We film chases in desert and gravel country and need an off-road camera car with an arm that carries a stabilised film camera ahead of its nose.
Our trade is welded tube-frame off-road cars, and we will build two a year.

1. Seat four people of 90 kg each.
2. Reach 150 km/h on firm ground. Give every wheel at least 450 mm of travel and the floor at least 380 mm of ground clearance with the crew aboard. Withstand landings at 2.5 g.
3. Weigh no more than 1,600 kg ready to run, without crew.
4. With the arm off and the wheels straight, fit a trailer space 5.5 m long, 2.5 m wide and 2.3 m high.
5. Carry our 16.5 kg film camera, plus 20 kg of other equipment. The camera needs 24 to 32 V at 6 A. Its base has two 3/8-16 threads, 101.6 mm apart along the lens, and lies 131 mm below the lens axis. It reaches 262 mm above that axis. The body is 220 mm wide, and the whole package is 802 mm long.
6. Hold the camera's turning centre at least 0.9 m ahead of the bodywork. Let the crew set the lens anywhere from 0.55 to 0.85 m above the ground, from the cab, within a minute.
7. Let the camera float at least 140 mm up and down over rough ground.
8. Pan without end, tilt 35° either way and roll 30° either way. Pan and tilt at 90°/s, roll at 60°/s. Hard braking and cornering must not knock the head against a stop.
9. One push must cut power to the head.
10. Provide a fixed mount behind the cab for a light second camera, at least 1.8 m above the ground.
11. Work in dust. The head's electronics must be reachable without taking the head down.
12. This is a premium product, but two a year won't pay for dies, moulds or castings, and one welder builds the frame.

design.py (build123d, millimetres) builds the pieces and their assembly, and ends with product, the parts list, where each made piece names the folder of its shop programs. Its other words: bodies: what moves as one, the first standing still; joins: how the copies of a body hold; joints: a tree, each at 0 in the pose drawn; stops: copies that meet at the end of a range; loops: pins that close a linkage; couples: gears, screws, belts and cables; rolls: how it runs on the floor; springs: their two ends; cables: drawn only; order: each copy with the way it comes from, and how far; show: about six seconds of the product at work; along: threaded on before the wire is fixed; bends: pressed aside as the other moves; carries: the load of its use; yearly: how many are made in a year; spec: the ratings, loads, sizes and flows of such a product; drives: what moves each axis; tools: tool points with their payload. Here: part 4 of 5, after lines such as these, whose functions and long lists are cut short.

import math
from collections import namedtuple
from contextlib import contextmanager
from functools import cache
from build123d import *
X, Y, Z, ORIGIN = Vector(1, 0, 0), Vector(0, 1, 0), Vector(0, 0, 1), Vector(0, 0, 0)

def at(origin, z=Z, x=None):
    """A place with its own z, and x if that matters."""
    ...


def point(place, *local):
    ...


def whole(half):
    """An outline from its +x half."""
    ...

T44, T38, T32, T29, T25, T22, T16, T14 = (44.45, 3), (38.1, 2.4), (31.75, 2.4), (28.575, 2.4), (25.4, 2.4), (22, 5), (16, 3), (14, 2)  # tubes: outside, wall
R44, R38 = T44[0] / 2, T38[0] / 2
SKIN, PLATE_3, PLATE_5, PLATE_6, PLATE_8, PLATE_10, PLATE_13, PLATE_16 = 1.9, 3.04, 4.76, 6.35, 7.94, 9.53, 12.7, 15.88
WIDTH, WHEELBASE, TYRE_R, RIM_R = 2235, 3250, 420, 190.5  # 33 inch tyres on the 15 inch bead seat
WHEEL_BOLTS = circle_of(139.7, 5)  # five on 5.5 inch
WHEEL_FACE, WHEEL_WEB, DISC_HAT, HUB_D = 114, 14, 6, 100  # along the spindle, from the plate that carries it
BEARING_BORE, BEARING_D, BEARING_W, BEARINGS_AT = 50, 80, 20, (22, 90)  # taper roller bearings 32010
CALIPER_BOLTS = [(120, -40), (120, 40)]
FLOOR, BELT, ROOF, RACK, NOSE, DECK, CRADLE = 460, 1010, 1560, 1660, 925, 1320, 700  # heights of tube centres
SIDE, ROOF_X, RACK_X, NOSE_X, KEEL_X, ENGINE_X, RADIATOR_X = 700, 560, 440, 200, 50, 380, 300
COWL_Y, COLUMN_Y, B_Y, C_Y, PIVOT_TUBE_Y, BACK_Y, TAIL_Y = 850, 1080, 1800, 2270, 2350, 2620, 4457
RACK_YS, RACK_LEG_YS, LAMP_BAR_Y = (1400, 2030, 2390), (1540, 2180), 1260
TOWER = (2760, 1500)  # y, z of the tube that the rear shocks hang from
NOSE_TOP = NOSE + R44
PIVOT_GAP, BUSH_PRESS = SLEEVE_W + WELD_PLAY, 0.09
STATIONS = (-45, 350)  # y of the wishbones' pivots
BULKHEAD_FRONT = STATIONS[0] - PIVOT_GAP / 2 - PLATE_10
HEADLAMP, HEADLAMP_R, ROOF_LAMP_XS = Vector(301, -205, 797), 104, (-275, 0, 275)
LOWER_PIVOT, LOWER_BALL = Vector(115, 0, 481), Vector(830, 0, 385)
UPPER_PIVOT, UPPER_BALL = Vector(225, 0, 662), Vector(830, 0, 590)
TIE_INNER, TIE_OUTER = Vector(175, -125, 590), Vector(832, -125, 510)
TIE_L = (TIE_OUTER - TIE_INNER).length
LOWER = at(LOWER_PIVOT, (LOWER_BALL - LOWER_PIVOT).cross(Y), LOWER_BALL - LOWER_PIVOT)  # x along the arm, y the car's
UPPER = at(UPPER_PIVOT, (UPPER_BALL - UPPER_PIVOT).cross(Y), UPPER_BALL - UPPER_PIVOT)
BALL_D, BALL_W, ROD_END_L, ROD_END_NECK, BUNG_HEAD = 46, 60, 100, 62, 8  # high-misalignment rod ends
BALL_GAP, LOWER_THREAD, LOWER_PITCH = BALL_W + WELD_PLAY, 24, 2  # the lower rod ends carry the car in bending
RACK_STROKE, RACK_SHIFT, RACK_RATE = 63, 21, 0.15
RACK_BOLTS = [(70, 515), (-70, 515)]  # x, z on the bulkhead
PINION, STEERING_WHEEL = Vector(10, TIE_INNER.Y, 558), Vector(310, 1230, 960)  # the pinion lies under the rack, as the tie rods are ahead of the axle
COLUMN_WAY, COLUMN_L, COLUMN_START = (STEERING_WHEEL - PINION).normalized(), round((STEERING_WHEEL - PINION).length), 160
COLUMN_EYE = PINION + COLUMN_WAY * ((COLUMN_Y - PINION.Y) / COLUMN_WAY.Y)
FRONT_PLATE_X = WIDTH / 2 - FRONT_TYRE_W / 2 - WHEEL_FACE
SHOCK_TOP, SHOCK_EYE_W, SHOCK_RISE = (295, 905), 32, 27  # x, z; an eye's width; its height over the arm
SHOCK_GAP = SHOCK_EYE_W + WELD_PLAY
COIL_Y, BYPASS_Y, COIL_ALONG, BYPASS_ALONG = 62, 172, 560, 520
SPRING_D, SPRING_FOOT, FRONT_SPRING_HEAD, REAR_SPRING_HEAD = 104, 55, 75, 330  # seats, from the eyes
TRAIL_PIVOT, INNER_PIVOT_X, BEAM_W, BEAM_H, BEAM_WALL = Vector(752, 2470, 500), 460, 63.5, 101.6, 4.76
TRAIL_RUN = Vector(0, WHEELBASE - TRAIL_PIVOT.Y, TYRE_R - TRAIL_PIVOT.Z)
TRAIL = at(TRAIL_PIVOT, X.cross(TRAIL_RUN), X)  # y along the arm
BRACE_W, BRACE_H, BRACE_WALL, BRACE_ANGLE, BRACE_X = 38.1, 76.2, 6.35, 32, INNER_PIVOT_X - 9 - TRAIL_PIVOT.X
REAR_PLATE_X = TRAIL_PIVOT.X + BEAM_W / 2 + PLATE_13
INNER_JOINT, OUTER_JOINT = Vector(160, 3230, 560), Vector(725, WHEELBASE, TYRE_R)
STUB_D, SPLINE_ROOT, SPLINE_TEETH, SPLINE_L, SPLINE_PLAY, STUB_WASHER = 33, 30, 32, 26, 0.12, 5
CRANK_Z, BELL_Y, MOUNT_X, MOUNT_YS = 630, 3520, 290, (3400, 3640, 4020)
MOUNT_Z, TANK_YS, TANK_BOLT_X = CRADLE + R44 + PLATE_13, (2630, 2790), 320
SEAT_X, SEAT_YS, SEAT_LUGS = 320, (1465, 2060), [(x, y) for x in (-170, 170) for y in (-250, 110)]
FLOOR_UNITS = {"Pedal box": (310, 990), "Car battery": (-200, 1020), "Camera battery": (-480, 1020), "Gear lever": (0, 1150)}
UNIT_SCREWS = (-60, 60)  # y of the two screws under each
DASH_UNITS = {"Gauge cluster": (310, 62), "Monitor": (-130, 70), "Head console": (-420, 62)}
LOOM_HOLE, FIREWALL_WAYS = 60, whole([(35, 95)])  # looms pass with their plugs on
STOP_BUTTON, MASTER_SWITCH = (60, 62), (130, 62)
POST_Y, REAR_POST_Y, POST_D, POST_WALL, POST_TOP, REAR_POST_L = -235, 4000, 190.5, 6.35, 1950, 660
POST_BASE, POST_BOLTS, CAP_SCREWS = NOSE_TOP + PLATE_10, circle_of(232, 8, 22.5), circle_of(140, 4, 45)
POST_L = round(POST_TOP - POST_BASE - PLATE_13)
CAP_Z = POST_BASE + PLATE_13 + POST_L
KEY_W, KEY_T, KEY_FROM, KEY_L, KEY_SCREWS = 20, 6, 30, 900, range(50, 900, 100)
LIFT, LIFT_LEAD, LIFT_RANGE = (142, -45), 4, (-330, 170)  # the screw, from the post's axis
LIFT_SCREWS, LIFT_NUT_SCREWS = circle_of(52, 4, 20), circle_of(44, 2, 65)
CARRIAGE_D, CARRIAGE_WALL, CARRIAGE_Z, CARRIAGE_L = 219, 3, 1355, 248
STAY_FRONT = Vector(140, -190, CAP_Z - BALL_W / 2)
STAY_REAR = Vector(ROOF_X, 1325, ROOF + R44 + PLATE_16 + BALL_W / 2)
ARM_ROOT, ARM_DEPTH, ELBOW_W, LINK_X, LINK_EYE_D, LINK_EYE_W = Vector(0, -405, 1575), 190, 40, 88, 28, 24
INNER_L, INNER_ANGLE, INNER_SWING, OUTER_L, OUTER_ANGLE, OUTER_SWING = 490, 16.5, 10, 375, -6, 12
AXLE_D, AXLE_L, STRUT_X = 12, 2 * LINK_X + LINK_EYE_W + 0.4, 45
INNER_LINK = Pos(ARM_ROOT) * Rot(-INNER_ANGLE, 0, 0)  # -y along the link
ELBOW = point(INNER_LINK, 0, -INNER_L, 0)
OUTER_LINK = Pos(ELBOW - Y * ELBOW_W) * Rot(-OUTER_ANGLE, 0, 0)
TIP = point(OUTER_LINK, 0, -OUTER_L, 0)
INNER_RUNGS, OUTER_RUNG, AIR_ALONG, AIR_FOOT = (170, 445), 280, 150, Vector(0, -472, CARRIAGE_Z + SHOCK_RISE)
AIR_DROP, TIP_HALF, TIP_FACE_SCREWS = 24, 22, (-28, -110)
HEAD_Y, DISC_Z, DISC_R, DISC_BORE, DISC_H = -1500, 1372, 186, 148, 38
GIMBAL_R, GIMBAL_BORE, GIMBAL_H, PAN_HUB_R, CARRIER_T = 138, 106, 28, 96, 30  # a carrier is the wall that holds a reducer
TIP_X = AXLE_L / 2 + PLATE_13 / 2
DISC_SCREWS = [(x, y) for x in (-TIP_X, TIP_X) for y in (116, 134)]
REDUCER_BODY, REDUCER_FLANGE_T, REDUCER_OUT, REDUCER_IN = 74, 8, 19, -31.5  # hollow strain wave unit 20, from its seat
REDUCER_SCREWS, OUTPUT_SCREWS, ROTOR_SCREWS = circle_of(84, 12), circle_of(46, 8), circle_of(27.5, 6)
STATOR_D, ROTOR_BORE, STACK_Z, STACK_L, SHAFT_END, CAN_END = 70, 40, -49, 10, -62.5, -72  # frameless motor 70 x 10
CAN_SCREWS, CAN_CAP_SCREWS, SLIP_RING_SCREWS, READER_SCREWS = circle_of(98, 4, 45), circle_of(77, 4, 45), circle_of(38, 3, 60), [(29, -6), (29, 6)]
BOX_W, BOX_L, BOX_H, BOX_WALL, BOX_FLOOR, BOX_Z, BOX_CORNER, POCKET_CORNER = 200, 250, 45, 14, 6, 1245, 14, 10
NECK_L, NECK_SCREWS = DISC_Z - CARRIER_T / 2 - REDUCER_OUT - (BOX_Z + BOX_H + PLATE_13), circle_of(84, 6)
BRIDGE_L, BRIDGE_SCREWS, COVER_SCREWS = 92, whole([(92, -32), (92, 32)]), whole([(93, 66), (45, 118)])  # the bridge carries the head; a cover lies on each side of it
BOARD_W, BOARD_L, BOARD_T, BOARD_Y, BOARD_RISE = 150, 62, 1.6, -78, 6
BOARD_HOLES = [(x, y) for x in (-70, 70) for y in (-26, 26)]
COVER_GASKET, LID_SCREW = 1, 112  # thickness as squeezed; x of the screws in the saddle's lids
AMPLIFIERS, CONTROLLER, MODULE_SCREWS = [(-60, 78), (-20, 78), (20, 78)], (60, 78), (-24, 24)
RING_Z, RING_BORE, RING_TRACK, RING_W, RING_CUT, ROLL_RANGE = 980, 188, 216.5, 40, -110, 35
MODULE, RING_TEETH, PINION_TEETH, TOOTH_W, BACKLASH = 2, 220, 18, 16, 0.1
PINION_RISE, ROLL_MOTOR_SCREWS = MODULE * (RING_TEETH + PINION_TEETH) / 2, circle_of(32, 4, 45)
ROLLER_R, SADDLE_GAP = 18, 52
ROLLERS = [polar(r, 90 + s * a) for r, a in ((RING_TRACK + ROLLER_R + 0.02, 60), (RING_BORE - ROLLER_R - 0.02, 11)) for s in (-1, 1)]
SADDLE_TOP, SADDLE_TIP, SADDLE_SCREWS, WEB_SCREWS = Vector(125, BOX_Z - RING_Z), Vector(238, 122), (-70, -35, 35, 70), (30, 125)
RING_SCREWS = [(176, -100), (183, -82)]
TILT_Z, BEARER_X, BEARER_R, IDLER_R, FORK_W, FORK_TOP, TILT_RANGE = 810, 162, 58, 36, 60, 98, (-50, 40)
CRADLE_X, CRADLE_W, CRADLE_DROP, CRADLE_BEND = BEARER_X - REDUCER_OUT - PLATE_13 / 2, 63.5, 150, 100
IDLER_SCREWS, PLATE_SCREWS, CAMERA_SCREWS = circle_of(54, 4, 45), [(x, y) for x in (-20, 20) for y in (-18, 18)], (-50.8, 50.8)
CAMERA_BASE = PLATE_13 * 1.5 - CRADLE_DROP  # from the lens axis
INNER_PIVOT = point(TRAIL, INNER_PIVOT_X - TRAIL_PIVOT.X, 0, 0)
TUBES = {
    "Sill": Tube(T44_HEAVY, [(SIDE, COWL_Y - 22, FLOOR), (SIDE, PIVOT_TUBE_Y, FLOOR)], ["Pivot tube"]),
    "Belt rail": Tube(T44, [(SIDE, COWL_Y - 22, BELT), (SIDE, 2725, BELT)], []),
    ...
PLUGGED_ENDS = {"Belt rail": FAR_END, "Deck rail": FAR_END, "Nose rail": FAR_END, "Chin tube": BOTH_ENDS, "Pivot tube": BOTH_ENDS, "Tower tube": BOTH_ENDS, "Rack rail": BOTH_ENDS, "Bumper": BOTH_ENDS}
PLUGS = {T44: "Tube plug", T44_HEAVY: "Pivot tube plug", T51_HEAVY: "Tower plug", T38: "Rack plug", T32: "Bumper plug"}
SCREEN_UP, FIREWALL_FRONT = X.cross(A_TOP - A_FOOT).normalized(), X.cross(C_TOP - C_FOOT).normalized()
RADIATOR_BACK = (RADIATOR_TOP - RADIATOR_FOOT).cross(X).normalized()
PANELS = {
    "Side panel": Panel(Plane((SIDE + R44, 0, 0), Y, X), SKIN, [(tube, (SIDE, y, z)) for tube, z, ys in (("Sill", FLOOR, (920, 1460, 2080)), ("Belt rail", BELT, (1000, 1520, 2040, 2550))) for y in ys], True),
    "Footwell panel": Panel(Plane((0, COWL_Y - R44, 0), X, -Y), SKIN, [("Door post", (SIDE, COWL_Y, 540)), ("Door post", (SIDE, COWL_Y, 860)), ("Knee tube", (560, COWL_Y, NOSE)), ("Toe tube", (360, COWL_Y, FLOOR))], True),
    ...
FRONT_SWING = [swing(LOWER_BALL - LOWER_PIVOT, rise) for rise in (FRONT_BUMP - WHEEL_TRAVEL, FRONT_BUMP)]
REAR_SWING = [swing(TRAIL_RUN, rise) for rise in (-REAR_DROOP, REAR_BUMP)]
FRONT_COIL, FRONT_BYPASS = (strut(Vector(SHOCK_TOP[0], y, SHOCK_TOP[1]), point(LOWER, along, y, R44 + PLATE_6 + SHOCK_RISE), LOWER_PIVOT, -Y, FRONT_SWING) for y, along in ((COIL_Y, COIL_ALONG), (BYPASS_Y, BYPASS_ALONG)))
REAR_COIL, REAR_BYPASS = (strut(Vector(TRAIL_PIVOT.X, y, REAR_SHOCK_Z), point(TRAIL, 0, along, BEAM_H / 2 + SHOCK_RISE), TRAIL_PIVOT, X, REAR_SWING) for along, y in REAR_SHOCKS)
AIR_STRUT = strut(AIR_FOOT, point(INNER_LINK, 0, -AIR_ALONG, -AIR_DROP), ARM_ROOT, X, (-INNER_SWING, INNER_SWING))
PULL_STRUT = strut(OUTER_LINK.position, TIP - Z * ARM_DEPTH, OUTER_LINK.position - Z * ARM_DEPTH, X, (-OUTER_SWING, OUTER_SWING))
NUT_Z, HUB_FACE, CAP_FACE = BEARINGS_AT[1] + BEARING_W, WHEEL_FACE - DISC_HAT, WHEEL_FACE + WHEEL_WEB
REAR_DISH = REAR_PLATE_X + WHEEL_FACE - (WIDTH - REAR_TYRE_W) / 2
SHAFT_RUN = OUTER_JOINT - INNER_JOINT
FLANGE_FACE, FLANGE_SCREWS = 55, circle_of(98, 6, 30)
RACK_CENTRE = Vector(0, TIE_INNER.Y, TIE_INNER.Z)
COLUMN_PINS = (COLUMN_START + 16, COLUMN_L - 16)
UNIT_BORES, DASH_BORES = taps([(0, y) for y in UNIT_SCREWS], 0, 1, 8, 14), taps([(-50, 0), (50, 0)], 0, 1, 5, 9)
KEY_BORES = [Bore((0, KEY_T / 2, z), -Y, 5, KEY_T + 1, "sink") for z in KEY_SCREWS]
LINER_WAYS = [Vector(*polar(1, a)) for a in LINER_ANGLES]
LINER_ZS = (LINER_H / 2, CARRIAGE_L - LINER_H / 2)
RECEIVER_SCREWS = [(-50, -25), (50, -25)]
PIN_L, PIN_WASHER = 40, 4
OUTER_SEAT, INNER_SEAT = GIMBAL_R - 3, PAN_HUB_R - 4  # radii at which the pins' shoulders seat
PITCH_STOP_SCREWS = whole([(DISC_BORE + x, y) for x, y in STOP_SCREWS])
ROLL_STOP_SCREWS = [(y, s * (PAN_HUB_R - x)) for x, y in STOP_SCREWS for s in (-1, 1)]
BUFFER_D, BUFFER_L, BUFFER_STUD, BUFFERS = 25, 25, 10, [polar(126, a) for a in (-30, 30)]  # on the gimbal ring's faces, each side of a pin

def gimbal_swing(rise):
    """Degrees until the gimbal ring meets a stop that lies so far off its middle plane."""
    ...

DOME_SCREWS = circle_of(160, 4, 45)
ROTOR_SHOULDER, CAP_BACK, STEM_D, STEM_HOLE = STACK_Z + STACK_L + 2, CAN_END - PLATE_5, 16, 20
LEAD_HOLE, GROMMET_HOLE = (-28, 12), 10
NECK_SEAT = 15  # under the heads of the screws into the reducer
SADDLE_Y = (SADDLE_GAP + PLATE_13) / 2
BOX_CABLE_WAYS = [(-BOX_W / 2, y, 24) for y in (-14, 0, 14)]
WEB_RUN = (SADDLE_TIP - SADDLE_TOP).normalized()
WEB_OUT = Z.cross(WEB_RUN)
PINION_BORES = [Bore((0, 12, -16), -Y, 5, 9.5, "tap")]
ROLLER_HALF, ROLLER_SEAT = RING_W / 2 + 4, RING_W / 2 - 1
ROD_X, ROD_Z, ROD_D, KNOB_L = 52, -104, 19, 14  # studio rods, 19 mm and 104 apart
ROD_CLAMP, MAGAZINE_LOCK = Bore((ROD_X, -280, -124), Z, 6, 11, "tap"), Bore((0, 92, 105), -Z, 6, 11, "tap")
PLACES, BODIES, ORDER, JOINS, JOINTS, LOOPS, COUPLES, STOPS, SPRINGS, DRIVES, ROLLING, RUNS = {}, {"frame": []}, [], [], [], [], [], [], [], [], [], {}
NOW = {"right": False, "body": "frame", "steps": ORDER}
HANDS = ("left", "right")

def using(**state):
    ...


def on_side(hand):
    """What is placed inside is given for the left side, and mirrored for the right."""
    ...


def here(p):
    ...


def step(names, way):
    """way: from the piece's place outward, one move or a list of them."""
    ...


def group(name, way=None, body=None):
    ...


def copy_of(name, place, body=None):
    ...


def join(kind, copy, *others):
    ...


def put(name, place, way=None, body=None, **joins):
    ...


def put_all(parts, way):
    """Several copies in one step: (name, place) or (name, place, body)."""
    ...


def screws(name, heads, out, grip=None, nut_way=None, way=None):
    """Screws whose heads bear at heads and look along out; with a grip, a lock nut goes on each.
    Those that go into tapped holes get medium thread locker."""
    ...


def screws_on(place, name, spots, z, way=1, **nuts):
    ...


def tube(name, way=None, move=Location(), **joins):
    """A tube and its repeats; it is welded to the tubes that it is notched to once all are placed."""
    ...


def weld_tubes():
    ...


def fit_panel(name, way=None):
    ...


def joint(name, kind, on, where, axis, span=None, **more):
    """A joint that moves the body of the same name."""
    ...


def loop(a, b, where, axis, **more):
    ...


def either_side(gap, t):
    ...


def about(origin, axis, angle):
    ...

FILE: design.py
def side_frame(hand):
    with on_side(hand), group(f"{hand} side frame", X * 400):
        for name in ("Sill", "Door post", "Middle post", "Back post", "Front door bar", "Rear door bar", "Belt rail"):
            tube(name, Z * 100)
        for name in ("Window pillar", "Roof hoop"):
            tube(name, Vector(ROOF_X - SIDE, 0, ROOF - BELT))


def weld_frame():  # TIG welds throughout
    side_frame("left")
    slide = X * -1700
    cross = {name: tube(name, slide) for name in ("Toe tube", "Knee tube", "Cowl tube", "Dash tube", "Floor tube", "Pivot tube", "Back tube", "Roof tube")}
    tube("Pivot brace", slide)
    engine_rails = []
    with group("rear frame", slide):
        tower = tube("Tower tube")
        tube("Deck rail", Y * 100)
        tube("Deck tube", slide)
        for hand, way in zip(HANDS, (slide, -slide)):
            with on_side(hand), group(f"{hand} engine frame", way):
                engine_rails.append(tube("Engine rail"))
                tube("Engine brace", Z * 100)
                tube("Deck prop", Z * 100)
                for y in MOUNT_YS:
                    put("Engine pad", Pos(MOUNT_X, y, MOUNT_Z - PLATE_13 / 2), X * -200, weld=engine_rails[-1])
        with on_side("right"):
            tube("Deck rail", X * 400)
        for hand in HANDS:
            with on_side(hand):
                tube("Deck loop", Z * -100)
                tube("Radiator post", Vector(0, -30, -100))
                tube("Tower post", Vector(0, -30, -100))
                tube("Tower stay", Y * -100)
                for x in either_side(SHOCK_GAP, PLATE_6):
                    put("Rear shock tab", at((TRAIL_PIVOT.X + x, *TOWER), X, Y), X * 100, weld=tower)
    with group("nose frame", slide):
        chin, keels, rails = tube("Chin tube"), [], []
        for hand in HANDS:
            with on_side(hand):
                keels.append(tube("Keel", Y * 100))
        bulkheads = [put("Bulkhead", at(Y * (y + k), -Y, X), Z * 100, weld=keels) for y in STATIONS for k in either_side(PIVOT_GAP, PLATE_10)]
        join("weld", chin, bulkheads[0])
        for hand in HANDS:
            with on_side(hand):
                rails.append(tube("Nose rail", Z * 100, weld=bulkheads))
                tube("Nose brace", X * 100)
                run = Vector(SHOCK_TOP[0] - NOSE_X, 0, SHOCK_TOP[1] - NOSE)
                for y in [y + k for y in (COIL_Y, BYPASS_Y) for k in either_side(SHOCK_GAP, PLATE_6)]:
                    put("Front shock tab", at((NOSE_X, y, NOSE), -Y, run), run, weld=rails[-1])
        tube("Hood bow", Z * 100, weld=rails)
        deck = put("Nose plate", Pos(0, 0, NOSE_TOP + PLATE_10 / 2), Z * 100, weld=rails)
        tube("Bumper", Y * -300, weld=deck)
    with on_side("right"):
        tube("Pivot brace", -slide)
    side_frame("right")
    with group("column hanger", Z * -60):
        eye = put("Pivot eye", at(COLUMN_EYE, COLUMN_WAY))
        tube("Column stub", Z * 60, weld=eye)
    for y in TANK_YS:
        put("Tank bearer", Pos(0, y, FLOOR + R44 + PLATE_10 / 2), [Z * 10, X * 1300], weld=engine_rails)
    for hand in HANDS:
        with on_side(hand):
            run = Vector(0, TRAIL_PIVOT.Y - PIVOT_TUBE_Y, TRAIL_PIVOT.Z - FLOOR)
            for x in [x + k for x in (INNER_PIVOT_X, TRAIL_PIVOT.X) for k in either_side(PIVOT_GAP, PLATE_10)]:
                put("Trailing tab", at((x, PIVOT_TUBE_Y, FLOOR), X, run), run / 3, weld=cross["Pivot tube"])
            for x, _ in SEAT_LUGS[::2]:
                put("Seat rail", Pos(SEAT_X + x, SEAT_YS[0], FLOOR + R44 + PLATE_10 / 2), Z * 100, weld=cross["Floor tube"])
    hoop = next(copy for copy, (name, _) in RUNS.items() if name == "Roof hoop")
    put("Stay pad", Pos(STAY_REAR - Z * (BALL_W + PLATE_16) / 2), Z * 100, weld=hoop)
    with group("roof rack", Z * 300):
        tube("Rack rail")
        tube("Rack bar", X * -100)
        tube("Lamp bar", X * -100)
        tube("Rack leg", X * 100)
        with on_side("right"):
            tube("Rack rail", X * 100)
            tube("Rack leg", X * 100)
    put("Column bush", at(COLUMN_EYE, COLUMN_WAY), COLUMN_WAY * 100, press=eye)


SHAFT_WAY = SHAFT_RUN.normalized()
YOKE_PINS = X.cross(SHAFT_WAY).normalized()  # of the yokes that turn about x
SHAFT_PINS, OUTPUT = SHAFT_WAY.cross(YOKE_PINS), at(INNER_JOINT, -X, YOKE_PINS)


def fit_power():
    wall = fit_panel("Firewall", [FIREWALL_FRONT * 5, X * 1500])
    for x, y in FIREWALL_WAYS:
        put("Loom grommet", Location(PANELS["Firewall"].plane) * Pos(x, y, SKIN), FIREWALL_FRONT * 10, press=wall)
    tank = Vector(0, sum(TANK_YS) / 2, FLOOR + R44 + PLATE_10)
    put("Fuel cell", Pos(tank), [Z * 20, Y * 250, Z * 240, Y * 1700])
    screws("Bolt M8x16", [(x, y, tank.Z + 6) for x in (-TANK_BOLT_X, TANK_BOLT_X) for y in TANK_YS], Z)
    fit_panel("Radiator", [RADIATOR_BACK * 170, Z * 700])
    crank = Pos(0, BELL_Y, CRANK_Z)
    engine, case, outputs = copy_of("Engine", crank), copy_of("Transaxle", crank), []
    for hand in HANDS:
        with on_side(hand):
            outputs.append(copy_of("Transaxle output", OUTPUT, f"{hand} drive"))
            joint(f"{hand} drive", "hinge", "frame", INNER_JOINT, X)
            # Half of 620 N m x 4.86, through top gear 1.13 and first gear 3.1, less a tenth for losses; 6000 rpm gives 173 km/h
            DRIVES.append({"joint": f"{hand} drive", "by": [case, outputs[-1]], "rated": 1530, "peak": 4200, "speed": 6550})  # one engine turns both outputs
    step([engine, case, *outputs], [Z * 5, Y * 1700])
    screws("Bolt M12x35", [(x, y, MOUNT_Z + 20) for x in (-MOUNT_X, MOUNT_X) for y in MOUNT_YS], Z)


COLUMN = at(PINION, COLUMN_WAY, COLUMN_WAY.cross(Z).cross(COLUMN_WAY))


def pin_column(z, hub):
    way = Plane(COLUMN).x_dir
    put("Cross pin", at(point(COLUMN, -16, 0, z), way), way * 40, "steering", press=["Steering column-1", hub])


def fit_steering():
    put("Steering column", COLUMN, COLUMN_WAY * -1500, "steering")
    housing, rack, pinion = put_all([("Rack housing", Pos(RACK_CENTRE)), ("Steering rack", Pos(RACK_CENTRE + X * RACK_SHIFT), "rack"), ("Rack pinion", COLUMN, "steering")], COLUMN_WAY * -500)
    screws("Bolt M10x25", [(x, BULKHEAD_FRONT + PLATE_10, z) for x, z in RACK_BOLTS], Y)
    pin_column(COLUMN_PINS[0], pinion)
    ends = (-RACK_STROKE - RACK_SHIFT, RACK_STROKE - RACK_SHIFT)
    joint("steering", "hinge", "frame", PINION, COLUMN_WAY, [e / RACK_RATE for e in ends], holds_by="hand")
    joint("rack", "slide", "frame", RACK_CENTRE, X, ends)
    COUPLES.append({"follows": "rack", "drive": "steering", "ratio": RACK_RATE, "between": [rack, pinion], "unit": True})
    STOPS.extend({"joint": "steering", "at": e / RACK_RATE, "between": [rack, housing]} for e in ends)


def bush_eyes(eyes, centres, axis):
    for eye, centre, way in zip(eyes, centres, (-axis, axis)):
        put("Pivot bush", at(centre, axis), way * 80, press=eye)
        put("Pivot sleeve", at(centre, axis), way * 80, "frame")


def rod_end(centre, outward, bolt_axis, ball_body, name="Rod end"):
    """Screws a rod end with its jam nut into the tube that lies behind it."""
    outward = outward.normalized()
    with group(f"{name.lower()} {len(PLACES.get(name, [])) + 1}", outward * 50):
        put_all([(name, at(centre, bolt_axis - outward * bolt_axis.dot(outward), outward)), (f"{name} ball", at(centre, bolt_axis), ball_body)], None)
        put(f"{name} nut", at(centre - outward * ROD_END_NECK, outward), outward * -55)


def shock_bolts(unit, head_body, foot_body, out, nut_way=None):
    grip = SHOCK_GAP + 2 * PLATE_6
    for centre, body in ((unit.head, head_body), (unit.foot, foot_body)):
        with using(body=body):
            screws("Bolt M12x65", [centre + out * grip / 2], out, grip, nut_way)


def fit_strut(name, label, unit, axis, head_body, foot_body, way, spring=None, shift=ORIGIN):
    """A damper as two bodies that close a loop; spring is its piece and the seat's distance from the head."""
    head, foot, down = unit.head + shift, unit.foot + shift, (unit.foot - unit.head).normalized()
    ram = label + " rod"
    with group(label, way):
        parts = put_all([(f"{name} body", at(head, down, axis.cross(down)), label), (f"{name} rod", at(foot, -down, axis.cross(down)), ram)], None)
        if spring:
            coil = put(spring[0], at(head + down * spring[1], down), down * unit.length, label)
            put(f"{name} retainer", at(foot, -down, axis.cross(down)), axis.cross(down) * 80, ram)
            SPRINGS.append({"copy": coil, "from": [label, here(head + down * spring[1])], "to": [ram, here(foot - down * SPRING_FOOT)]})
    joint(label, "hinge", head_body, head, axis)
    joint(ram, "slide", label, (head + foot) / 2, down, (unit.shortest - unit.length, unit.longest - unit.length))
    loop(ram, foot_body, foot, axis)
    return parts


def fit_wheel(name, carrier, spindle, place, end, dish=0):
    """Hub, brake and wheel on a spindle; place is the same frame, turned with the wheel."""
    out = Plane(place).z_dir
    inner, outer = place * Pos(0, 0, BEARINGS_AT[0]), place * Pos(0, 0, NUT_Z) * Rot(180, 0, 0)
    with using(body=name):
        with group(name + " hub", out * 250):
            hub = put("Hub", place)
            for seat, way in ((inner, -out), (outer, out)):
                join("press", hub, put_all([("Bearing cup", seat), ("Bearing cone", seat, carrier)], way * 60)[0])
            put("Hub seal", place * Pos(0, 0, 11), out * -30, press=hub)
        put("Spindle nut", place * Pos(0, 0, NUT_Z), out * 80, carrier)
        put("Brake disc", place, out * 200)
        with using(body=carrier):
            put("Caliper", spindle, Plane(spindle).x_dir * 100)
            screws_on(spindle, "Bolt M12x30", CALIPER_BOLTS, -PLATE_13, -1)
        middle = place * Pos(0, 0, WHEEL_FACE - dish)
        with group(name, out * 400):
            rim_copy = put(f"{end} rim", middle)
            rubber = put(f"{end} tyre", middle, out * 350, press=rim_copy)  # air pressure and the bolted bead lock hold it
        put("Hub gasket", place * Pos(0, 0, CAP_FACE - 1), out * 200)
        cap, middle = ("Hub cap", PLATE_13 / 2) if end == "Front" else ("Drive flange", 0)
        put(cap, place * Pos(0, 0, CAP_FACE + middle), out * 200)
        screws_on(place, "Bolt M14x55", WHEEL_BOLTS, CAP_FACE + PLATE_13)
    joint(name, "hinge", carrier, point(place, 0, 0, 66), out)
    ROLLING.append([name, rubber])


def steer_angle(shift):
    """The upright's angle about its kingpin for a shift of the rack."""
    low, high = -40, 40
    for _ in range(50):
        angle = (low + high) / 2
        reach = (point(about(LOWER_BALL, UPPER_BALL - LOWER_BALL, angle), *TIE_OUTER) - TIE_INNER - X * shift).length
        low, high = (angle, high) if reach < TIE_L else (low, angle)
    return angle


def wishbone(body, level, pivot, ball, ball_axis, upright):
    centres, along = [pivot + Y * y for y in STATIONS], (ball - pivot).normalized()
    aim = (ball - centres[0]).normalized()
    with group(body, along * 600, body):
        eyes = [put("Pivot eye", at(centres[0], Y))]
        legs = [tube(f"{level} front leg", along * 60, weld=eyes[0]), tube(f"{level} rear leg", Y * 60)]
        eyes.append(put("Pivot eye", at(centres[1], Y), along * -60, weld=legs[1]))
        if level == "Lower":
            put("Threaded bung", at(ball - aim * (ROD_END_NECK + BUNG_HEAD), aim), aim * 60, weld=legs[0])
            skins = [put(f"Wishbone {part}", LOWER * Pos(0, 0, z), Z * z, weld=legs) for part, z in (("skin", -R44 - PLATE_3 / 2), ("deck", R44 + PLATE_6 / 2))]
            for unit in (FRONT_COIL, FRONT_BYPASS):
                for y in either_side(SHOCK_GAP, PLATE_6):
                    put("Shock foot", at(unit.foot + Y * y, -Y, along), Z * 60, weld=skins[1])
        bush_eyes(eyes, centres, Y)
        rod_end(ball, aim, ball_axis, upright, "Lower rod end" if level == "Lower" else "Rod end")
    grip = PIVOT_GAP + 2 * PLATE_10
    for centre, ways in zip(centres, ({"nut_way": X * 60}, {"way": Vector(-60, 0, 130)})):
        screws("Bolt M20x120", [centre - Y * grip / 2], -Y, grip, **(ways if level == "Upper" else {}))


def front_corner(hand):
    lower, upper, upright, tie = (f"{hand} {part}" for part in ("front travel", "upper wishbone", "upright", "tie rod"))
    shift = here(X * RACK_SHIFT).X
    steered = about(LOWER_BALL, UPPER_BALL - LOWER_BALL, steer_angle(shift))
    turned_x, turned_y, turned_z = (point(steered, *v) - steered.position for v in (X, Y, Z))
    wishbone(lower, "Lower", LOWER_PIVOT, LOWER_BALL, turned_y, upright)
    joint(lower, "hinge", "frame", LOWER_PIVOT + Y * STATIONS[0], -Y, FRONT_SWING)
    joint(upper, "hinge", "frame", UPPER_PIVOT + Y * STATIONS[0], -Y)
    for name, unit, out, spring in (("coilover", FRONT_COIL, -Y, ("Front spring", FRONT_SPRING_HEAD)), ("bypass", FRONT_BYPASS, Y, None)):
        parts = fit_strut(f"Front {name}", f"{hand} front {name}", unit, Y, "frame", lower, Vector(300, 0, 260), spring)
        shock_bolts(unit, "frame", lower, out, X * 80)
    STOPS.extend({"joint": lower, "at": angle, "between": parts} for angle in FRONT_SWING)
    wishbone(upper, "Upper", UPPER_PIVOT, UPPER_BALL, turned_y, upright)
    inner, outer = TIE_INNER + X * shift, point(steered, *TIE_OUTER)
    run, straight = outer - inner, TIE_OUTER - TIE_INNER
    with group(tie, X * 60, tie):
        tube("Tie rod", move=at(inner, run, run.cross(Z)) * at(TIE_INNER, straight, straight.cross(Z)).inverse())
        rod_end(inner, -run, Z, "rack")
        rod_end(outer, run, turned_z, upright)
    spindle, grip = steered * at((FRONT_PLATE_X, 0, TYRE_R), X, Y), BALL_GAP + 2 * PLATE_8
    with using(body=upright):
        with group(upright, turned_x * 200):
            face = put("Upright face", spindle * Pos(0, 0, -PLATE_13 / 2))
            put("Spindle cover", spindle * Pos(0, 0, -PLATE_13), turned_x * -20, press=put("Spindle", spindle, turned_x * 40, weld=face))
            cheeks = [put("Upright cheek", steered * at(Y * y, -Y, X), turned_x * -40, weld=face) for y in either_side(BALL_GAP, PLATE_8)]
            for z in either_side(BALL_GAP, PLATE_8):
                put("Steering arm", steered * Pos(0, 0, TIE_OUTER.Z + z), turned_y * -60, weld=[cheeks[0], face])
        screws("Bolt M16x100", [ball - turned_y * grip / 2 for ball in (LOWER_BALL, UPPER_BALL)], -turned_y, grip)
    joint(upright, "ball", lower, LOWER_BALL, UPPER_BALL - LOWER_BALL)
    loop(upright, upper, UPPER_BALL, Y, type="ball")
    for body, centre, out in (("rack", inner, Z), (upright, outer, turned_z)):
        with using(body=body):
            screws("Bolt M16x100", [centre + out * grip / 2], out, grip)
    joint(tie, "ball", "rack", inner, run)
    loop(tie, upright, outer, Z, type="ball")
    fit_wheel(f"{hand} front wheel", upright, spindle, spindle, "Front")


def rear_corner(hand):
    arm, wheel, drive = f"{hand} rear travel", f"{hand} rear wheel", f"{hand} drive"
    centres, along, up = [INNER_PIVOT, TRAIL_PIVOT], TRAIL_RUN.normalized(), Plane(TRAIL).z_dir
    spindle = at((REAR_PLATE_X, WHEELBASE, TYRE_R), X, along)
    inner, shaft, slip, outer = (f"{hand} {part}" for part in ("inner cross", "half shaft", "slip spline", "outer cross"))
    with group(arm, Z * -300, arm):
        beam = put("Trailing beam", TRAIL)
        brace = put("Trailing brace", TRAIL * Pos(BRACE_X, 0) * Rot(0, 0, -BRACE_ANGLE), X * -60, weld=beam)
        eyes = [put("Pivot eye", at(INNER_PIVOT, X), along * -60, weld=brace), put("Pivot eye", at(TRAIL_PIVOT, X), X * 80, weld=beam)]
        carrier = put("Hub carrier", spindle * Pos(0, 0, -PLATE_13 / 2), X * 40, weld=beam)
        for z in either_side(BEAM_H, PLATE_13):
            put("Carrier gusset", TRAIL * Pos(0, 0, z), up * z, weld=[beam, carrier])
        put("Stub seal", spindle * Pos(0, 0, -PLATE_13), X * -20, press=put("Spindle", spindle, X * 40, weld=carrier))
        for unit in (REAR_COIL, REAR_BYPASS):
            for x in either_side(SHOCK_GAP, PLATE_6):
                put("Shock foot", at(unit.foot + X * x, X, along), up * 60, weld=beam)
        bush_eyes(eyes, centres, X)
        put_all([("Shaft flange", OUTPUT, drive), ("Shaft cross", at(INNER_JOINT, SHAFT_WAY, YOKE_PINS), inner), ("Shaft sleeve", at(INNER_JOINT, SHAFT_WAY, SHAFT_PINS), shaft),
                 ("Shaft slip", at(OUTER_JOINT, -SHAFT_WAY, SHAFT_PINS), slip), ("Shaft cross", at(OUTER_JOINT, SHAFT_WAY, YOKE_PINS), outer), ("Stub axle", at(OUTER_JOINT, X, YOKE_PINS), wheel)], X * -260)
    with using(body=drive):
        screws_on(OUTPUT, "Cap screw M10x22", FLANGE_SCREWS, FLANGE_FACE - 10, -1)
    grip = PIVOT_GAP + 2 * PLATE_10
    screws("Bolt M20x120", [c + X * grip / 2 for c in centres], X, grip, Z * 90)
    joint(arm, "hinge", "frame", TRAIL_PIVOT, X, REAR_SWING)
    for name, unit, spring in (("coilover", REAR_COIL, ("Rear spring", REAR_SPRING_HEAD)), ("bypass", REAR_BYPASS, None)):
        parts = fit_strut(f"Rear {name}", f"{hand} rear {name}", unit, -X, "frame", arm, along * 250 + up * 8 if spring else Y * 150, spring)
        shock_bolts(unit, "frame", arm, X)
    STOPS.extend({"joint": arm, "at": angle, "between": parts} for angle in REAR_SWING)
    joint(inner, "hinge", drive, INNER_JOINT, YOKE_PINS)
    joint(shaft, "hinge", inner, INNER_JOINT, SHAFT_PINS)
    joint(slip, "slide", shaft, (INNER_JOINT + OUTER_JOINT) / 2, SHAFT_WAY)
    joint(outer, "hinge", slip, OUTER_JOINT, SHAFT_PINS)
    fit_wheel(wheel, arm, spindle, at(spindle.position, X, YOKE_PINS), "Rear", REAR_DISH)
    for name, z in (("Stub washer", 0), ("Nut M20", STUB_WASHER)):
        put(name, spindle * Pos(0, 0, CAP_FACE + SPLINE_L + z), X * 200, wheel)
    loop(outer, wheel, OUTER_JOINT, YOKE_PINS)


def fit_cab():
    fit_panel("Belly plate")
    for name, (x, y) in FLOOR_UNITS.items():
        put(name, Pos(x, y, FLOOR - R44), [Z * 60, Y * (1700 - y), Vector(-x, 0, 100), Z * 1200])
        screws("Button screw M8x16", [(x, y + k, FLOOR - R44 - PLATE_5) for k in UNIT_SCREWS], -Z)
    for y in reversed(SEAT_YS):
        for x in (SEAT_X, -SEAT_X):
            place = Pos(x, y, FLOOR + R44 + PLATE_10)
            put("Seat", place, [Vector(-0.4 * x, SEAT_YS[0] + 55 - y, 20), Z * 460, X * -0.3 * x, Z * 180, Vector(0, 150, 230), Vector(0, 45, 120), Z * 300])
            screws_on(place, "Bolt M8x16", SEAT_LUGS, 5)
    pin_column(COLUMN_PINS[1], put("Steering wheel", COLUMN * Pos(0, 0, COLUMN_L), [COLUMN_WAY * 100, Z * 250, X * 800], "steering"))
    board = fit_panel("Dash panel", [Y * 5, Z * 150])
    dash = Location(PANELS["Dash panel"].plane.offset(PLATE_3))
    for name, (x, y) in DASH_UNITS.items():
        put("Loom grommet", dash * Pos(-x, y, -PLATE_3) * Rot(180, 0, 0), Y * -10, press=board)
        put(name, dash * Pos(-x, y), [Y * 5, Z * 150])
        screws_on(dash * Pos(-x, y), "Button screw M5x10", [b.at[:2] for b in DASH_BORES], -PLATE_3, -1)
    for name, (x, y) in (("Stop button", STOP_BUTTON), ("Master switch", MASTER_SWITCH)):
        put(name, dash * Pos(-x, y), Y * 60)
        put("Switch nut", dash * Pos(-x, y, -PLATE_3) * Rot(180, 0, 0), Y * -50)
    fit_panel("Roof panel", [Z * 5, Y * -1200])
    fit_panel("Rack deck")
    fit_panel("Rear deck")
    for hand in HANDS:
        with on_side(hand):
            fit_panel("Side panel", [X * 3, Y * -300, X * 100])
    for copy, (name, path) in RUNS.items():
        for end, before in PLUGGED_ENDS.get(name, ()):
            out = (path[end] - path[before]).normalized()
            put(PLUGS[TUBES[name].size], at(path[end], out), out * 14, press=copy)


def fit_nose():
    for hand in HANDS:
        with on_side(hand):
            place = at(HEADLAMP, -Y, Z)
            put_all([(f"Headlamp {part}", place) for part in ("shell", "rim", "reflector", "glass")], [Z * -40, Y * -300])
            screws("Bolt M10x25", [(HEADLAMP.X, HEADLAMP.Y, POST_BASE)], Z)
    frame = fit_panel("Screen frame")
    put("Windscreen", Location(PANELS["Screen frame"].plane.offset(PLATE_3 + 3)), SCREEN_UP * 60, glue=frame)  # polyurethane glazing bond
    fit_panel("Hood")
    fit_panel("Shield")
    for x in ROOF_LAMP_XS:
        put("Roof lamp", Pos(x, LAMP_BAR_Y, RACK + T32[0] / 2), Z * 100)
        screws("Bolt M10x45", [(x, LAMP_BAR_Y, RACK - T32[0] / 2)], -Z, way=Y * -60)


def fit_post(name, base, length, under, screw):
    with group(name.lower(), Z * 200):
        flange = put("Post flange", Pos(base + Z * PLATE_13 / 2))
        post = put(name, Pos(base + Z * PLATE_13), Z * 50, weld=flange)
        put("Post plug", Pos(base + Z * (length + PLATE_13 / 2)), Z * 50, weld=post)
    screws_on(Pos(base), screw, POST_BOLTS, PLATE_13, grip=PLATE_13 + under, nut_way=Z * -100)


def fit_lift():
    key = Vector(0, POST_Y + (POST_D + KEY_T) / 2, POST_BASE + PLATE_13 + KEY_FROM)
    put("Post key", Pos(key), Y * 50)
    screws("Sunk screw M5x12", [key + Vector(b.at) for b in KEY_BORES], Y)
    foot = Vector(0, POST_Y, CARRIAGE_Z)
    with group("carriage", Z * 700, "lift"):
        low = put("Carriage foot", Pos(foot - Z * PLATE_10 / 2))
        barrel = put("Carriage sleeve", Pos(foot), Z * 50, weld=low)
        cheeks = [put("Carriage cheek", at(X * x, X, Y), Y * -200, weld=[low, barrel]) for x in either_side(AXLE_L, PLATE_8)]
        put("Carriage top", Pos(foot + Z * (CARRIAGE_L + PLATE_10 / 2)), Z * 50, weld=[barrel, *cheeks])
        for x in either_side(SHOCK_GAP, PLATE_6):
            put("Shock foot", at(AIR_FOOT + X * x, X, Y), Z * 50, weld=low)
        for z, way in zip(LINER_ZS, (-Z, Z)):
            put("Carriage liner", Pos(foot + Z * z), way * 70)
        for way in LINER_WAYS:
            screws("Button screw M4x12", [foot + way * CARRIAGE_D / 2 + Z * z for z in LINER_ZS], way)
        seat = Pos(foot + Vector(*LIFT, CARRIAGE_L))
        nut = put("Lift nut", seat, [Z * -40, X * 80])
        screws_on(seat, "Cap screw M5x20", LIFT_NUT_SCREWS, PLATE_10)
    cap = Pos(0, POST_Y, CAP_Z + PLATE_13)
    with group("post cap", Z * 800):
        put("Post cap", cap * Pos(0, 0, -PLATE_13 / 2))
        motor, lead = put_all([("Lift motor", cap * Pos(*LIFT)), ("Lift screw", cap * Pos(*LIFT), "lift screw")], Z * 780)
        screws_on(cap * Pos(*LIFT), "Cap screw M5x20", LIFT_SCREWS, -PLATE_13, -1)
    screws_on(cap, "Cap screw M8x25", CAP_SCREWS, 0)
    joint("lift", "slide", "frame", foot + Z * CARRIAGE_L / 2, Z, LIFT_RANGE)
    joint("lift screw", "hinge", "frame", point(cap, *LIFT, 15), Z)
    COUPLES.append({"follows": "lift screw", "drive": "lift", "ratio": -360 / LIFT_LEAD, "between": [lead, nut], "unit": True})
    DRIVES.append({"joint": "lift", "by": [motor, lead], "rated": 4400, "peak": 8800, "speed": 10.7})  # 8 N m on a lead of 4, 35 % efficient; weight and the liners' friction take 2800 N
    with group("stay", X * 200):
        tube("Roof stay")
        rod_end(STAY_FRONT, STAY_FRONT - STAY_REAR, Z, "frame")
        rod_end(STAY_REAR, STAY_REAR - STAY_FRONT, Z, "frame")
    screws("Bolt M16x100", [STAY_FRONT + Z * (BALL_W / 2 + PLATE_13)], Z, BALL_W + PLATE_13)
    screws("Bolt M16x75", [STAY_REAR + Z * BALL_W / 2], Z)


def link_frame(stage, body, move, ends):
    """Two links with their rungs, eyes and bushes."""
    rung, eyes = tube(f"{stage} rung", move=move), []
    if body == "inner arm":
        for x in either_side(SHOCK_GAP, PLATE_6):
            put("Strut tab", INNER_LINK * at((x, -INNER_RUNGS[0], 0), X, (0, INNER_RUNGS[0] - AIR_ALONG, -AIR_DROP)), X * 6 * x, weld=rung)
    for hand in HANDS:
        with on_side(hand):
            link = tube(f"{stage} link", X * 60, move)
            for p, far in (ends, ends[::-1]):
                eyes.append((put("Link eye", at(p + X * LINK_X, X), (p - far) / 10, weld=link), p, here(X)))
        if stage == "Inner" and hand == "left":
            run = point(INNER_LINK, 0, INNER_RUNGS[0] - INNER_RUNGS[1], 0) - ARM_ROOT
            diagonal = tube("Link diagonal", run / 5, move, weld=rung)
            tube("Inner rung", X * -200, move * Pos(run), weld=diagonal)
    for eye, p, out in eyes:
        put("Link bush", at(p + out * LINK_X, X), out * 40, press=eye)


def axle_screws(pivots, t, body):
    with using(body=body):
        for out in (X, -X):
            screws("Button screw M8x25", [p - Z * drop + out * (AXLE_L / 2 + t) for p in pivots for drop in (0, ARM_DEPTH)], out)


def fit_arm():
    down, knee = Z * -ARM_DEPTH, OUTER_LINK.position
    for body, drop in (("inner lower link", down), ("inner arm", ORIGIN)):
        with group(body, [Vector(0, -33, 12) - drop / 8, Vector(0, -40, 60), Y * -200], body):
            link_frame("Inner", body, Pos(drop), (ARM_ROOT + drop, ELBOW + drop))
            put_all([("Link axle", at(ARM_ROOT + drop, X), "lift"), ("Link axle", at(ELBOW + drop, X), "elbow")], X * 220)
        if body == "inner lower link":
            air = fit_strut("Air strut", "air strut", AIR_STRUT, X, "lift", "inner arm", Z * 300)
    axle_screws([ARM_ROOT], PLATE_8, "lift")
    shock_bolts(AIR_STRUT, "lift", "inner arm", X)
    with group("outer stage", Y * -200):
        with group("outer arm", None, "outer arm"):
            link_frame("Outer", "outer arm", Location(), (knee, TIP))
        for p, body in ((knee, "elbow"), (TIP + down, "tip")):
            if body == "tip":
                with group("outer lower link", Z * -100, "outer lower link"):
                    link_frame("Outer", "outer lower link", Pos(down) * about((knee + TIP) / 2, X, 180), (knee + down, TIP + down))
            away = (p - (knee + TIP + down) / 2) / 4
            put_all([("Axle spacer", at(p, out), body) for out in (X, -X)], away)
            if body == "elbow":
                pulls = [fit_strut("Pull strut", f"{hand} pull strut", PULL_STRUT, X, "elbow", "tip", Z * -100, shift=X * x) for hand, x in zip(HANDS, (STRUT_X, -STRUT_X))]
            put("Middle spacer", at(p, X), away, body)
            put("Link axle", at(p, X), X * 220, body)
        put_all([("Link axle", at(TIP, X), "tip"), ("Link axle", at(knee + down, X), "elbow")], X * 220)
        for out in (X, -X):
            put_all([("Elbow plate", at(out * TIP_X, X, Y), "elbow"), ("Tip plate", at(out * TIP_X, X, Y), "tip")], out * 50)
        axle_screws([knee], PLATE_13, "elbow")
        axle_screws([TIP], PLATE_13, "tip")
        face = at(TIP - Y * TIP_HALF, -Y, X)
        with using(body="tip"):
            with group("radio", Y * -150):
                put("Tip face", face * Pos(0, 0, PLATE_6 / 2))
                put_all([("Radio", face * Pos(0, 0, PLATE_6)), ("Aerial", Pos(point(face, 30, 14, PLATE_6 + 16)))], Y * -50)
                screws_on(face, "Cap screw M5x16", RECEIVER_SCREWS, 0, -1)
            screws_on(face, "Cap screw M5x16", whole([(TIP_X, z) for z in TIP_FACE_SCREWS]), PLATE_6)
    axle_screws([ELBOW], PLATE_13, "elbow")
    for stage, base, end, root, tip, swing, parts in (("inner", "lift", "elbow", ARM_ROOT, ELBOW, INNER_SWING, air), ("outer", "elbow", "tip", knee, TIP, OUTER_SWING, pulls[0])):
        joint(f"{stage} arm", "hinge", base, root, -X, (-swing, swing), holds_by=parts)  # it floats on its struts and isn't locked
        joint(f"{stage} lower link", "hinge", base, root + down, -X)
        joint(end, "hinge", f"{stage} arm", tip, X)
        loop(f"{stage} lower link", end, tip + down, X)
        STOPS.extend({"joint": f"{stage} arm", "at": angle, "between": parts} for angle in (-swing, swing))


def fit_drive(axis, place):
    """Reducer, frameless motor, encoder and slip ring on the carrier at place."""
    out, rotor_body = Plane(place).z_dir, f"{axis} rotor"
    _, output, wave = put_all([("Reducer housing", place), ("Reducer output", place, axis), ("Reducer input", place, rotor_body)], out * 60)
    screws_on(place, "Cap screw M3x16", REDUCER_SCREWS, REDUCER_FLANGE_T)
    with using(body=rotor_body):
        with group(rotor_body, out * -60):
            shaft = put("Rotor shaft", place)
            rotor = put("Rotor", place, out * -40, glue=shaft)
            put("Encoder ring", place, out * -20, glue=shaft)
        screws_on(place, "Cap screw M3x35", ROTOR_SCREWS, SHAFT_END, -1)
    with group(f"{axis} stator", out * -80):
        can = put("Motor can", place)
        stator = put("Stator", place, out * -60, glue=can)
    screws_on(place, "Cap screw M5x16", CAN_SCREWS, -CARRIER_T - 6, -1)
    with group(f"{axis} motor cap", out * -40):
        cap = put("Motor cap", place * Pos(0, 0, CAN_END - PLATE_5 / 2))
        put("Grommet", at(point(place, *LEAD_HOLE, CAP_BACK), -out), out * -20, press=cap)
        put("Encoder reader", place, out * 30)
        screws_on(place, "Cap screw M3x10", READER_SCREWS, CAP_BACK, -1)
    screws_on(place, "Cap screw M3x10", CAN_CAP_SCREWS, CAP_BACK, -1)
    _, stem = put_all([("Slip ring body", place), ("Slip ring rotor", place, axis)], out * -140)
    screws_on(place, "Cap screw M3x8", SLIP_RING_SCREWS, CAP_BACK - 3.5, -1)
    joint(rotor_body, "hinge", NOW["body"], point(place, 0, 0, -10), out)
    COUPLES.append({"follows": rotor_body, "drive": axis, "ratio": -100, "between": [wave, output], "unit": True})
    DRIVES.append({"joint": axis, "by": [stator, rotor], "rated": 40, "peak": 82, "speed": 110})
    return stem


TILT_CENTRE, RING_CENTRE, DISC_CENTRE, BOX = Vector(0, HEAD_Y, TILT_Z), Vector(0, HEAD_Y, RING_Z), Vector(0, HEAD_Y, DISC_Z), Pos(0, HEAD_Y, BOX_Z)
TILT_DRIVE, TILT_IDLER = at(TILT_CENTRE - X * BEARER_X, X, Y), at(TILT_CENTRE + X * BEARER_X, -X, -Y)
RING, PAN_DRIVE = at(RING_CENTRE, -Y, X), at(DISC_CENTRE - Z * CARRIER_T / 2, -Z, X)
ROLL_DRIVE = at(RING_CENTRE + Z * PINION_RISE, Y, -X)  # the motor lies behind the saddle

def fit_tilt():
    with using(body="tilt"):
        cradle = put("Cradle", Pos(TILT_CENTRE))
        put("Tilt stub", TILT_IDLER, X * 40)
        screws_on(TILT_IDLER, "Cap screw M4x22", OUTPUT_SCREWS[::2], REDUCER_OUT + PLATE_13)
    with group("tilt drive", X * -80, "ring roll"):
        put("Drive bearer", TILT_DRIVE)
        stem = fit_drive("tilt", TILT_DRIVE)
    with using(body="tilt"):
        put("Stem bush", TILT_DRIVE, X * 10, press=[cradle, stem])
        screws_on(TILT_DRIVE, "Cap screw M4x18", OUTPUT_SCREWS, REDUCER_OUT + PLATE_13)
        put("Camera plate", Pos(TILT_CENTRE + Z * (CAMERA_BASE - PLATE_13 / 2)), Z * 250)
        screws_on(Pos(TILT_CENTRE), "Sunk screw M6x25", PLATE_SCREWS, -CRADLE_DROP - PLATE_13 / 2, -1)
    with group("tilt idler", X * 60, "ring roll"):
        bearer = put("Idler bearer", TILT_IDLER)
        outer, inner = put_all([("Tilt bearing outer", TILT_IDLER * Pos(0, 0, -12)), ("Tilt bearing inner", TILT_IDLER * Pos(0, 0, -12), "tilt")], X * -40)
        join("press", outer, bearer)
        join("press", inner, "Tilt stub-1")
        put("Idler cap", TILT_IDLER * Pos(0, 0, -CARRIER_T - PLATE_5 / 2), X * 30)
        screws_on(TILT_IDLER, "Cap screw M4x12", IDLER_SCREWS, -CARRIER_T - PLATE_5, -1)


def fit_roll():
    with using(body="ring roll"):
        ring = put("Roll ring", RING, Z * 150)
        for s in (-1, 1):
            screws_on(RING, "Cap screw M6x20", whole(RING_SCREWS), s * FORK_W / 2, s)
    for k, (x, z) in enumerate(ROLLERS):
        name, place = f"roller {k + 1}", RING * Pos(x, z)
        with group(name, Vector(x, 0, z) * (0.3 if k < 2 else -0.05), name):
            spool = put("Roller", place)
            put("Roller axle", place, Y * 70, "pan")
            for out in (Y, -Y):
                seat = at(place.position + out * ROLLER_SEAT, out)
                outer, inner = put_all([("Roller bearing outer", seat), ("Roller bearing inner", seat, "pan")], out * 30)
                join("press", outer, spool)
                put("Roller spacer", seat, out * 30, "pan")
        joint(name, "hinge", "pan", place.position, Y)
        COUPLES.append({"follows": name, "drive": "ring roll", "between": [spool, ring], "friction": True})
    face = ROLL_DRIVE * Pos(0, 0, SADDLE_GAP / 2 + PLATE_13)
    for s in (-1, 1):
        put("Saddle plate", RING * Pos(0, 0, s * SADDLE_Y), Y * -60 * s)
        screws_on(RING, "Cap screw M6x25", ROLLERS, s * (SADDLE_GAP / 2 + PLATE_13), s)
        if s < 0:
            motor = put_all([("Roll motor", face), ("Roll motor shaft", face, "roll pinion")], Y * 90)
            screws_on(face, "Cap screw M4x18", ROLL_MOTOR_SCREWS, -PLATE_13, -1)
            pinion = put("Roll pinion", ROLL_DRIVE, Y * -60, "roll pinion")
            put("Set screw M5x8", Pos(point(ROLL_DRIVE, *PINION_BORES[0].at)), Z * 30, "roll pinion")
    for hand in HANDS:
        with on_side(hand):
            web = RING * at(SADDLE_TOP, WEB_OUT, WEB_RUN)
            put("Saddle web", web * Pos(0, 0, PLATE_5 / 2), X * 60)
            screws_on(web, "Button screw M5x12", [(k, s * SADDLE_Y) for k in WEB_SCREWS for s in (-1, 1)], PLATE_5)
            put("Saddle lid", BOX * Pos(0, 0, PLATE_3 / 2), Z * 60)
            screws_on(BOX, "Button screw M5x12", [(LID_SCREW, s * SADDLE_Y) for s in (-1, 1)], PLATE_3)
    joint("roll pinion", "hinge", "pan", point(face, 0, 0, 10), Y)
    COUPLES.append({"follows": "roll pinion", "drive": "ring roll", "ratio": -RING_TEETH / PINION_TEETH, "between": [pinion, ring]})
    DRIVES.append({"joint": "ring roll", "by": motor, "rated": 69, "peak": 138, "speed": 78})  # 6 N m x 220 / 18, 94 % efficient


def fit_buffers(axis, stop, out):
    """A packer and a plate on a gimbal stop; the plate's two buffers press on the gimbal ring."""
    up = Plane(stop).z_dir
    place = at((0, HEAD_Y, point(stop, 0, 0, 2 * PLATE_10).Z), up, out)
    put("Buffer packer", stop * Pos(0, 0, PLATE_10), up * 20)
    name = f"{axis} buffer plate"
    with group(f"{name.lower()} {len(PLACES.get(name, [])) + 1}", up * 40):
        put(name, place)
        for x, y in BUFFERS:
            put("Gimbal buffer", place * Pos(x, y, -PLATE_10 / 2), up * -20)


def fit_pan():
    housing = put("Pan housing", BOX, Z * 60)
    for spot in BOX_CABLE_WAYS:
        put("Grommet", BOX * at(spot, -X), X * -20, press=housing)
    screws_on(BOX, "Cap screw M6x16", [(x, s * SADDLE_Y) for x in SADDLE_SCREWS for s in (-1, 1)], BOX_FLOOR)
    board = BOX * Pos(0, BOARD_Y, BOX_FLOOR)
    put_all([("Board spacer", board * Pos(x, y)) for x, y in BOARD_HOLES], Z * 60)
    put("Pan board", board * Pos(0, 0, BOARD_RISE), Z * 60)
    screws_on(board, "Cap screw M3x12", BOARD_HOLES, BOARD_RISE + BOARD_T)
    for name, place in [("Control module", Pos(*CONTROLLER)), *(("Amplifier", Pos(*p)) for p in AMPLIFIERS)]:
        put(name, BOX * place * Pos(0, 0, BOX_FLOOR), Z * 60)
        screws_on(BOX * place, "Cap screw M3x8", [(0, y) for y in MODULE_SCREWS], BOX_FLOOR + 3)
    with group("pan drive", Z * 100):
        with using(body="tip roll"):
            put("Pan hub", PAN_DRIVE)
            for out in (Y, -Y):
                edge = at(PAN_DRIVE.position + out * PAN_HUB_R, -Z, -out)
                put("Stop packer", edge * Pos(0, 0, PLATE_5 / 2), Z * -20)
                stop = edge * Pos(0, 0, PLATE_5 + PLATE_10 / 2)
                put("Gimbal stop", stop, Z * -20)
                fit_buffers("Roll", stop, out)
            screws_on(PAN_DRIVE, "Cap screw M8x45", ROLL_STOP_SCREWS, PLATE_5 + 3 * PLATE_10)
            stem = fit_drive("pan", PAN_DRIVE)
        neck = put("Pan neck", PAN_DRIVE * Pos(0, 0, REDUCER_OUT), Z * -60)
        put("Stem bush", PAN_DRIVE, Z * -40, press=[neck, stem])
        screws_on(PAN_DRIVE, "Cap screw M4x20", OUTPUT_SCREWS, REDUCER_OUT + NECK_SEAT)
        put("Pan bridge", BOX * Pos(0, 0, BOX_H + PLATE_13 / 2), Z * -40)
        screws_on(BOX, "Cap screw M6x25", NECK_SCREWS, BOX_H, -1)
    screws_on(BOX, "Sunk screw M6x25", BRIDGE_SCREWS, BOX_H + PLATE_13)
    for angle, out in ((0, Y), (180, -Y)):
        rim_place = BOX * Pos(0, 0, BOX_H) * Rot(0, 0, angle)
        with group(f"pan cover {len(PLACES.get('Pan cover', [])) + 1}", out * 100):
            cover = put("Pan cover", rim_place * Pos(0, 0, COVER_GASKET + PLATE_5 / 2))
            put("Cover gasket", rim_place * Pos(0, 0, COVER_GASKET / 2), Z * -20, glue=cover)
        screws_on(rim_place, "Button screw M5x12", COVER_SCREWS, COVER_GASKET + PLATE_5)


def gimbal_ring(name, body, inner_body, axis, seat):
    with group(name.lower(), Z * 200, body):
        ring = put(name, Pos(DISC_CENTRE))
        for out in (axis, -axis):
            put("Link bush", at(DISC_CENTRE + out * (seat + PIN_L - PIN_WASHER - LINK_EYE_W / 2), out), out * 60, press=ring)
    for out in (axis, -axis):
        put("Damping washer", at(DISC_CENTRE + out * (seat + PIN_L - PIN_WASHER), out), out * 30, body)
        put("Gimbal pin", at(DISC_CENTRE + out * seat, out), out * 80, inner_body)


def fit_head():
    # Rubber buffers centre both gimbal axes and take up the head's swing short of the steel stops; the washers damp it
    for name, base, axis, rise, k in (("tip pitch", "tip", X, DISC_H / 2, 3), ("tip roll", "tip pitch", Y, CARRIER_T / 2 + PLATE_5, 1)):
        ends = (-gimbal_swing(rise), gimbal_swing(rise))
        joint(name, "hinge", base, DISC_CENTRE, axis, ends, holds_by=[f"Damping washer-{k}", f"Gimbal pin-{k}"])
        STOPS.extend({"joint": name, "at": end, "between": [f"Gimbal stop-{k}", "Gimbal ring-1"]} for end in ends)
    joint("pan", "hinge", "tip roll", point(PAN_DRIVE, 0, 0, 10), -Z)
    joint("ring roll", "hinge", "pan", RING_CENTRE, Y, (-ROLL_RANGE, ROLL_RANGE))
    joint("tilt", "hinge", "ring roll", point(TILT_DRIVE, 0, 0, 10), X, TILT_RANGE)
    with group("head", Z * -300, "pan"):
        fit_tilt()
        fit_roll()
        fit_pan()
        gimbal_ring("Gimbal ring", "tip pitch", "tip roll", Y, INNER_SEAT)
        gimbal_ring("Disc ring", "tip", "tip pitch", X, OUTER_SEAT)
        with using(body="tip"):
            for out in (X, -X):
                stop = at(DISC_CENTRE + out * DISC_BORE + Z * (DISC_H + PLATE_10) / 2, Z, out)
                put("Gimbal stop", stop, Z * 20)
                fit_buffers("Pitch", stop, out)
            screws_on(Pos(DISC_CENTRE), "Button screw M8x40", PITCH_STOP_SCREWS, DISC_H / 2 + 3 * PLATE_10)
        with using(body="tip roll"):
            put("Dome", Pos(DISC_CENTRE + Z * CARRIER_T / 2), Z * 100)
            screws_on(Pos(DISC_CENTRE), "Cap screw M4x12", DOME_SCREWS, CARRIER_T / 2 + 4)
    with using(body="tip"):
        screws_on(Pos(DISC_CENTRE), "Cap screw M6x45", DISC_SCREWS, 10 - DISC_H / 2, -1)
    with using(body="tilt"):
        with group("camera", [Z * 2, Y * -900]):
            put("Camera body", Pos(TILT_CENTRE))
            put("Matte box", Pos(TILT_CENTRE), Y * -60)
            put("Thumb screw", at(TILT_CENTRE + Vector(*ROD_CLAMP.at[:2], ROD_Z - ROD_D / 2 - KNOB_L), -Z), Z * -30)
            put("Magazine", Pos(TILT_CENTRE), Y * 80)
            put("Thumb screw", Pos(TILT_CENTRE + Vector(MAGAZINE_LOCK.at) + Z * 6), [Z * 16, X * -150])
        put_all([("Camera screw", at(TILT_CENTRE + Vector(0, y, CAMERA_BASE - PLATE_13), -Z)) for y in CAMERA_SCREWS], Z * -40)


weld_frame()
fit_power()
fit_steering()
for HAND in HANDS:
    with on_side(HAND):
        fit_panel("Footwell panel", Vector(400, -30, 0))
        front_corner(HAND)
        rear_corner(HAND)
fit_cab()
fit_post("Rear post", Vector(0, REAR_POST_Y, DECK + R44 + PLATE_6), REAR_POST_L, PLATE_6, "Cap screw M10x35")
fit_post("Post", Vector(0, POST_Y, POST_BASE), POST_L, PLATE_10, "Cap screw M10x40")
fit_nose()
fit_lift()
fit_arm()
fit_head()
weld_tubes()


# ======== Cables and hoses
# Ties hold them to the tubes and relieve each plug; the ties are not drawn
def cable(d, *stops, finish="black rubber"):
    """stops: a body's name, then the points on it; the cable runs smoothly through them."""
    spots, body = [], "frame"
    for stop in stops:
        if isinstance(stop, str):
            body = stop
        else:
            spots.append((body, here(stop)))
    runs = [(b - a).normalized() for (_, a), (_, b) in zip(spots, spots[1:])]
    ways = [runs[0], *((a + b).normalized() for a, b in zip(runs, runs[1:])), runs[-1]]
    return {"d": d, "finish": finish, "through": [[body, p, way] for (body, p), way in zip(spots, ways)]}


def dash_port(name, x=0, z=0):
    """Out of a dash unit's back, through its hole in the panel."""
    u, v = DASH_UNITS[name]
    return [(u + x, COLUMN_Y + R38 + PLATE_3 - k, BELT + v + z) for k in (0, 30)]


def switch_port(spot, x=0):
    return [(spot[0] + x, COLUMN_Y + R38 + PLATE_3 - k, BELT + spot[1]) for k in (45, 65)]


def pole(name, y):
    u, v = FLOOR_UNITS[name]
    return [(u, v + y, FLOOR - R44 + z) for z in (206, 260)]


def on(place, *spots):
    return [point(place, *p) for p in spots]


def plug(x, y, high=32):
    """Up out of a plug on the pan board, in the housing's frame."""
    return [(x, BOARD_Y + y, z) for z in (BOX_FLOOR + BOARD_RISE + BOARD_T + 2, high - 8)] + [(x, BOARD_Y + y + 14, high)]


def on_stay(k, x, z):
    return STAY_REAR + (STAY_FRONT - STAY_REAR) * k + Vector(x, 0, z)


def tunnel(x, z=0):
    """Between the seats and through a grommet in the firewall."""
    return [(x, y, 552 + z) for y in (1400, 2250, 2400)]


def cylinder_port(k):
    """Out of the pedal box: -1 the rear brakes' cylinder, 0 the front brakes', 1 the clutch's."""
    x, y = FLOOR_UNITS["Pedal box"]
    return [(x + 100 * k + u, y + v, z) for u, v, z in ((0, -95, 476), (0, -104, 478), (-10, -112, 520), (-60, -120, 600))]


def corner_lines(hand):
    with on_side(hand):
        front, rear = (PLACES["Caliper"][2 * HANDS.index(hand) + k] for k in (0, 1))
        return [
            cable(6, *map(here, cylinder_port(0)), (90, 700, 660), (95, 420, 700), (120, 290, 705), (230, 270, 700), f"{hand} upper wishbone", *on(UPPER, (150, 300, 22), (325, 250, 28), (470, 195, 80)),
                  f"{hand} upright", *map(here, on(front, (165, 0, -90), (152, 0, -30), (152, 0, 0)))),
            cable(6, *map(here, cylinder_port(-1)), (55, 1000, 590), (52, 1200, 590), *tunnel(50), (300, 2500, 600), f"{hand} rear travel", *on(TRAIL, (-200, 170, 50), (-70, 420, 70), (-45, 640, 100), (-5, 810, 95)),
                  *map(here, on(rear, (175, 0, -60), (178, 0, 5), (163, 0, 25)))),
            cable(5, *map(here, dash_port("Gauge cluster")), here((250, 960, 985)), (110, 850, 870), (110, 400, 835), (130, 30, 830), (150, -100, 820), (260, -112, 800), HEADLAMP + Y * 59),
        ]
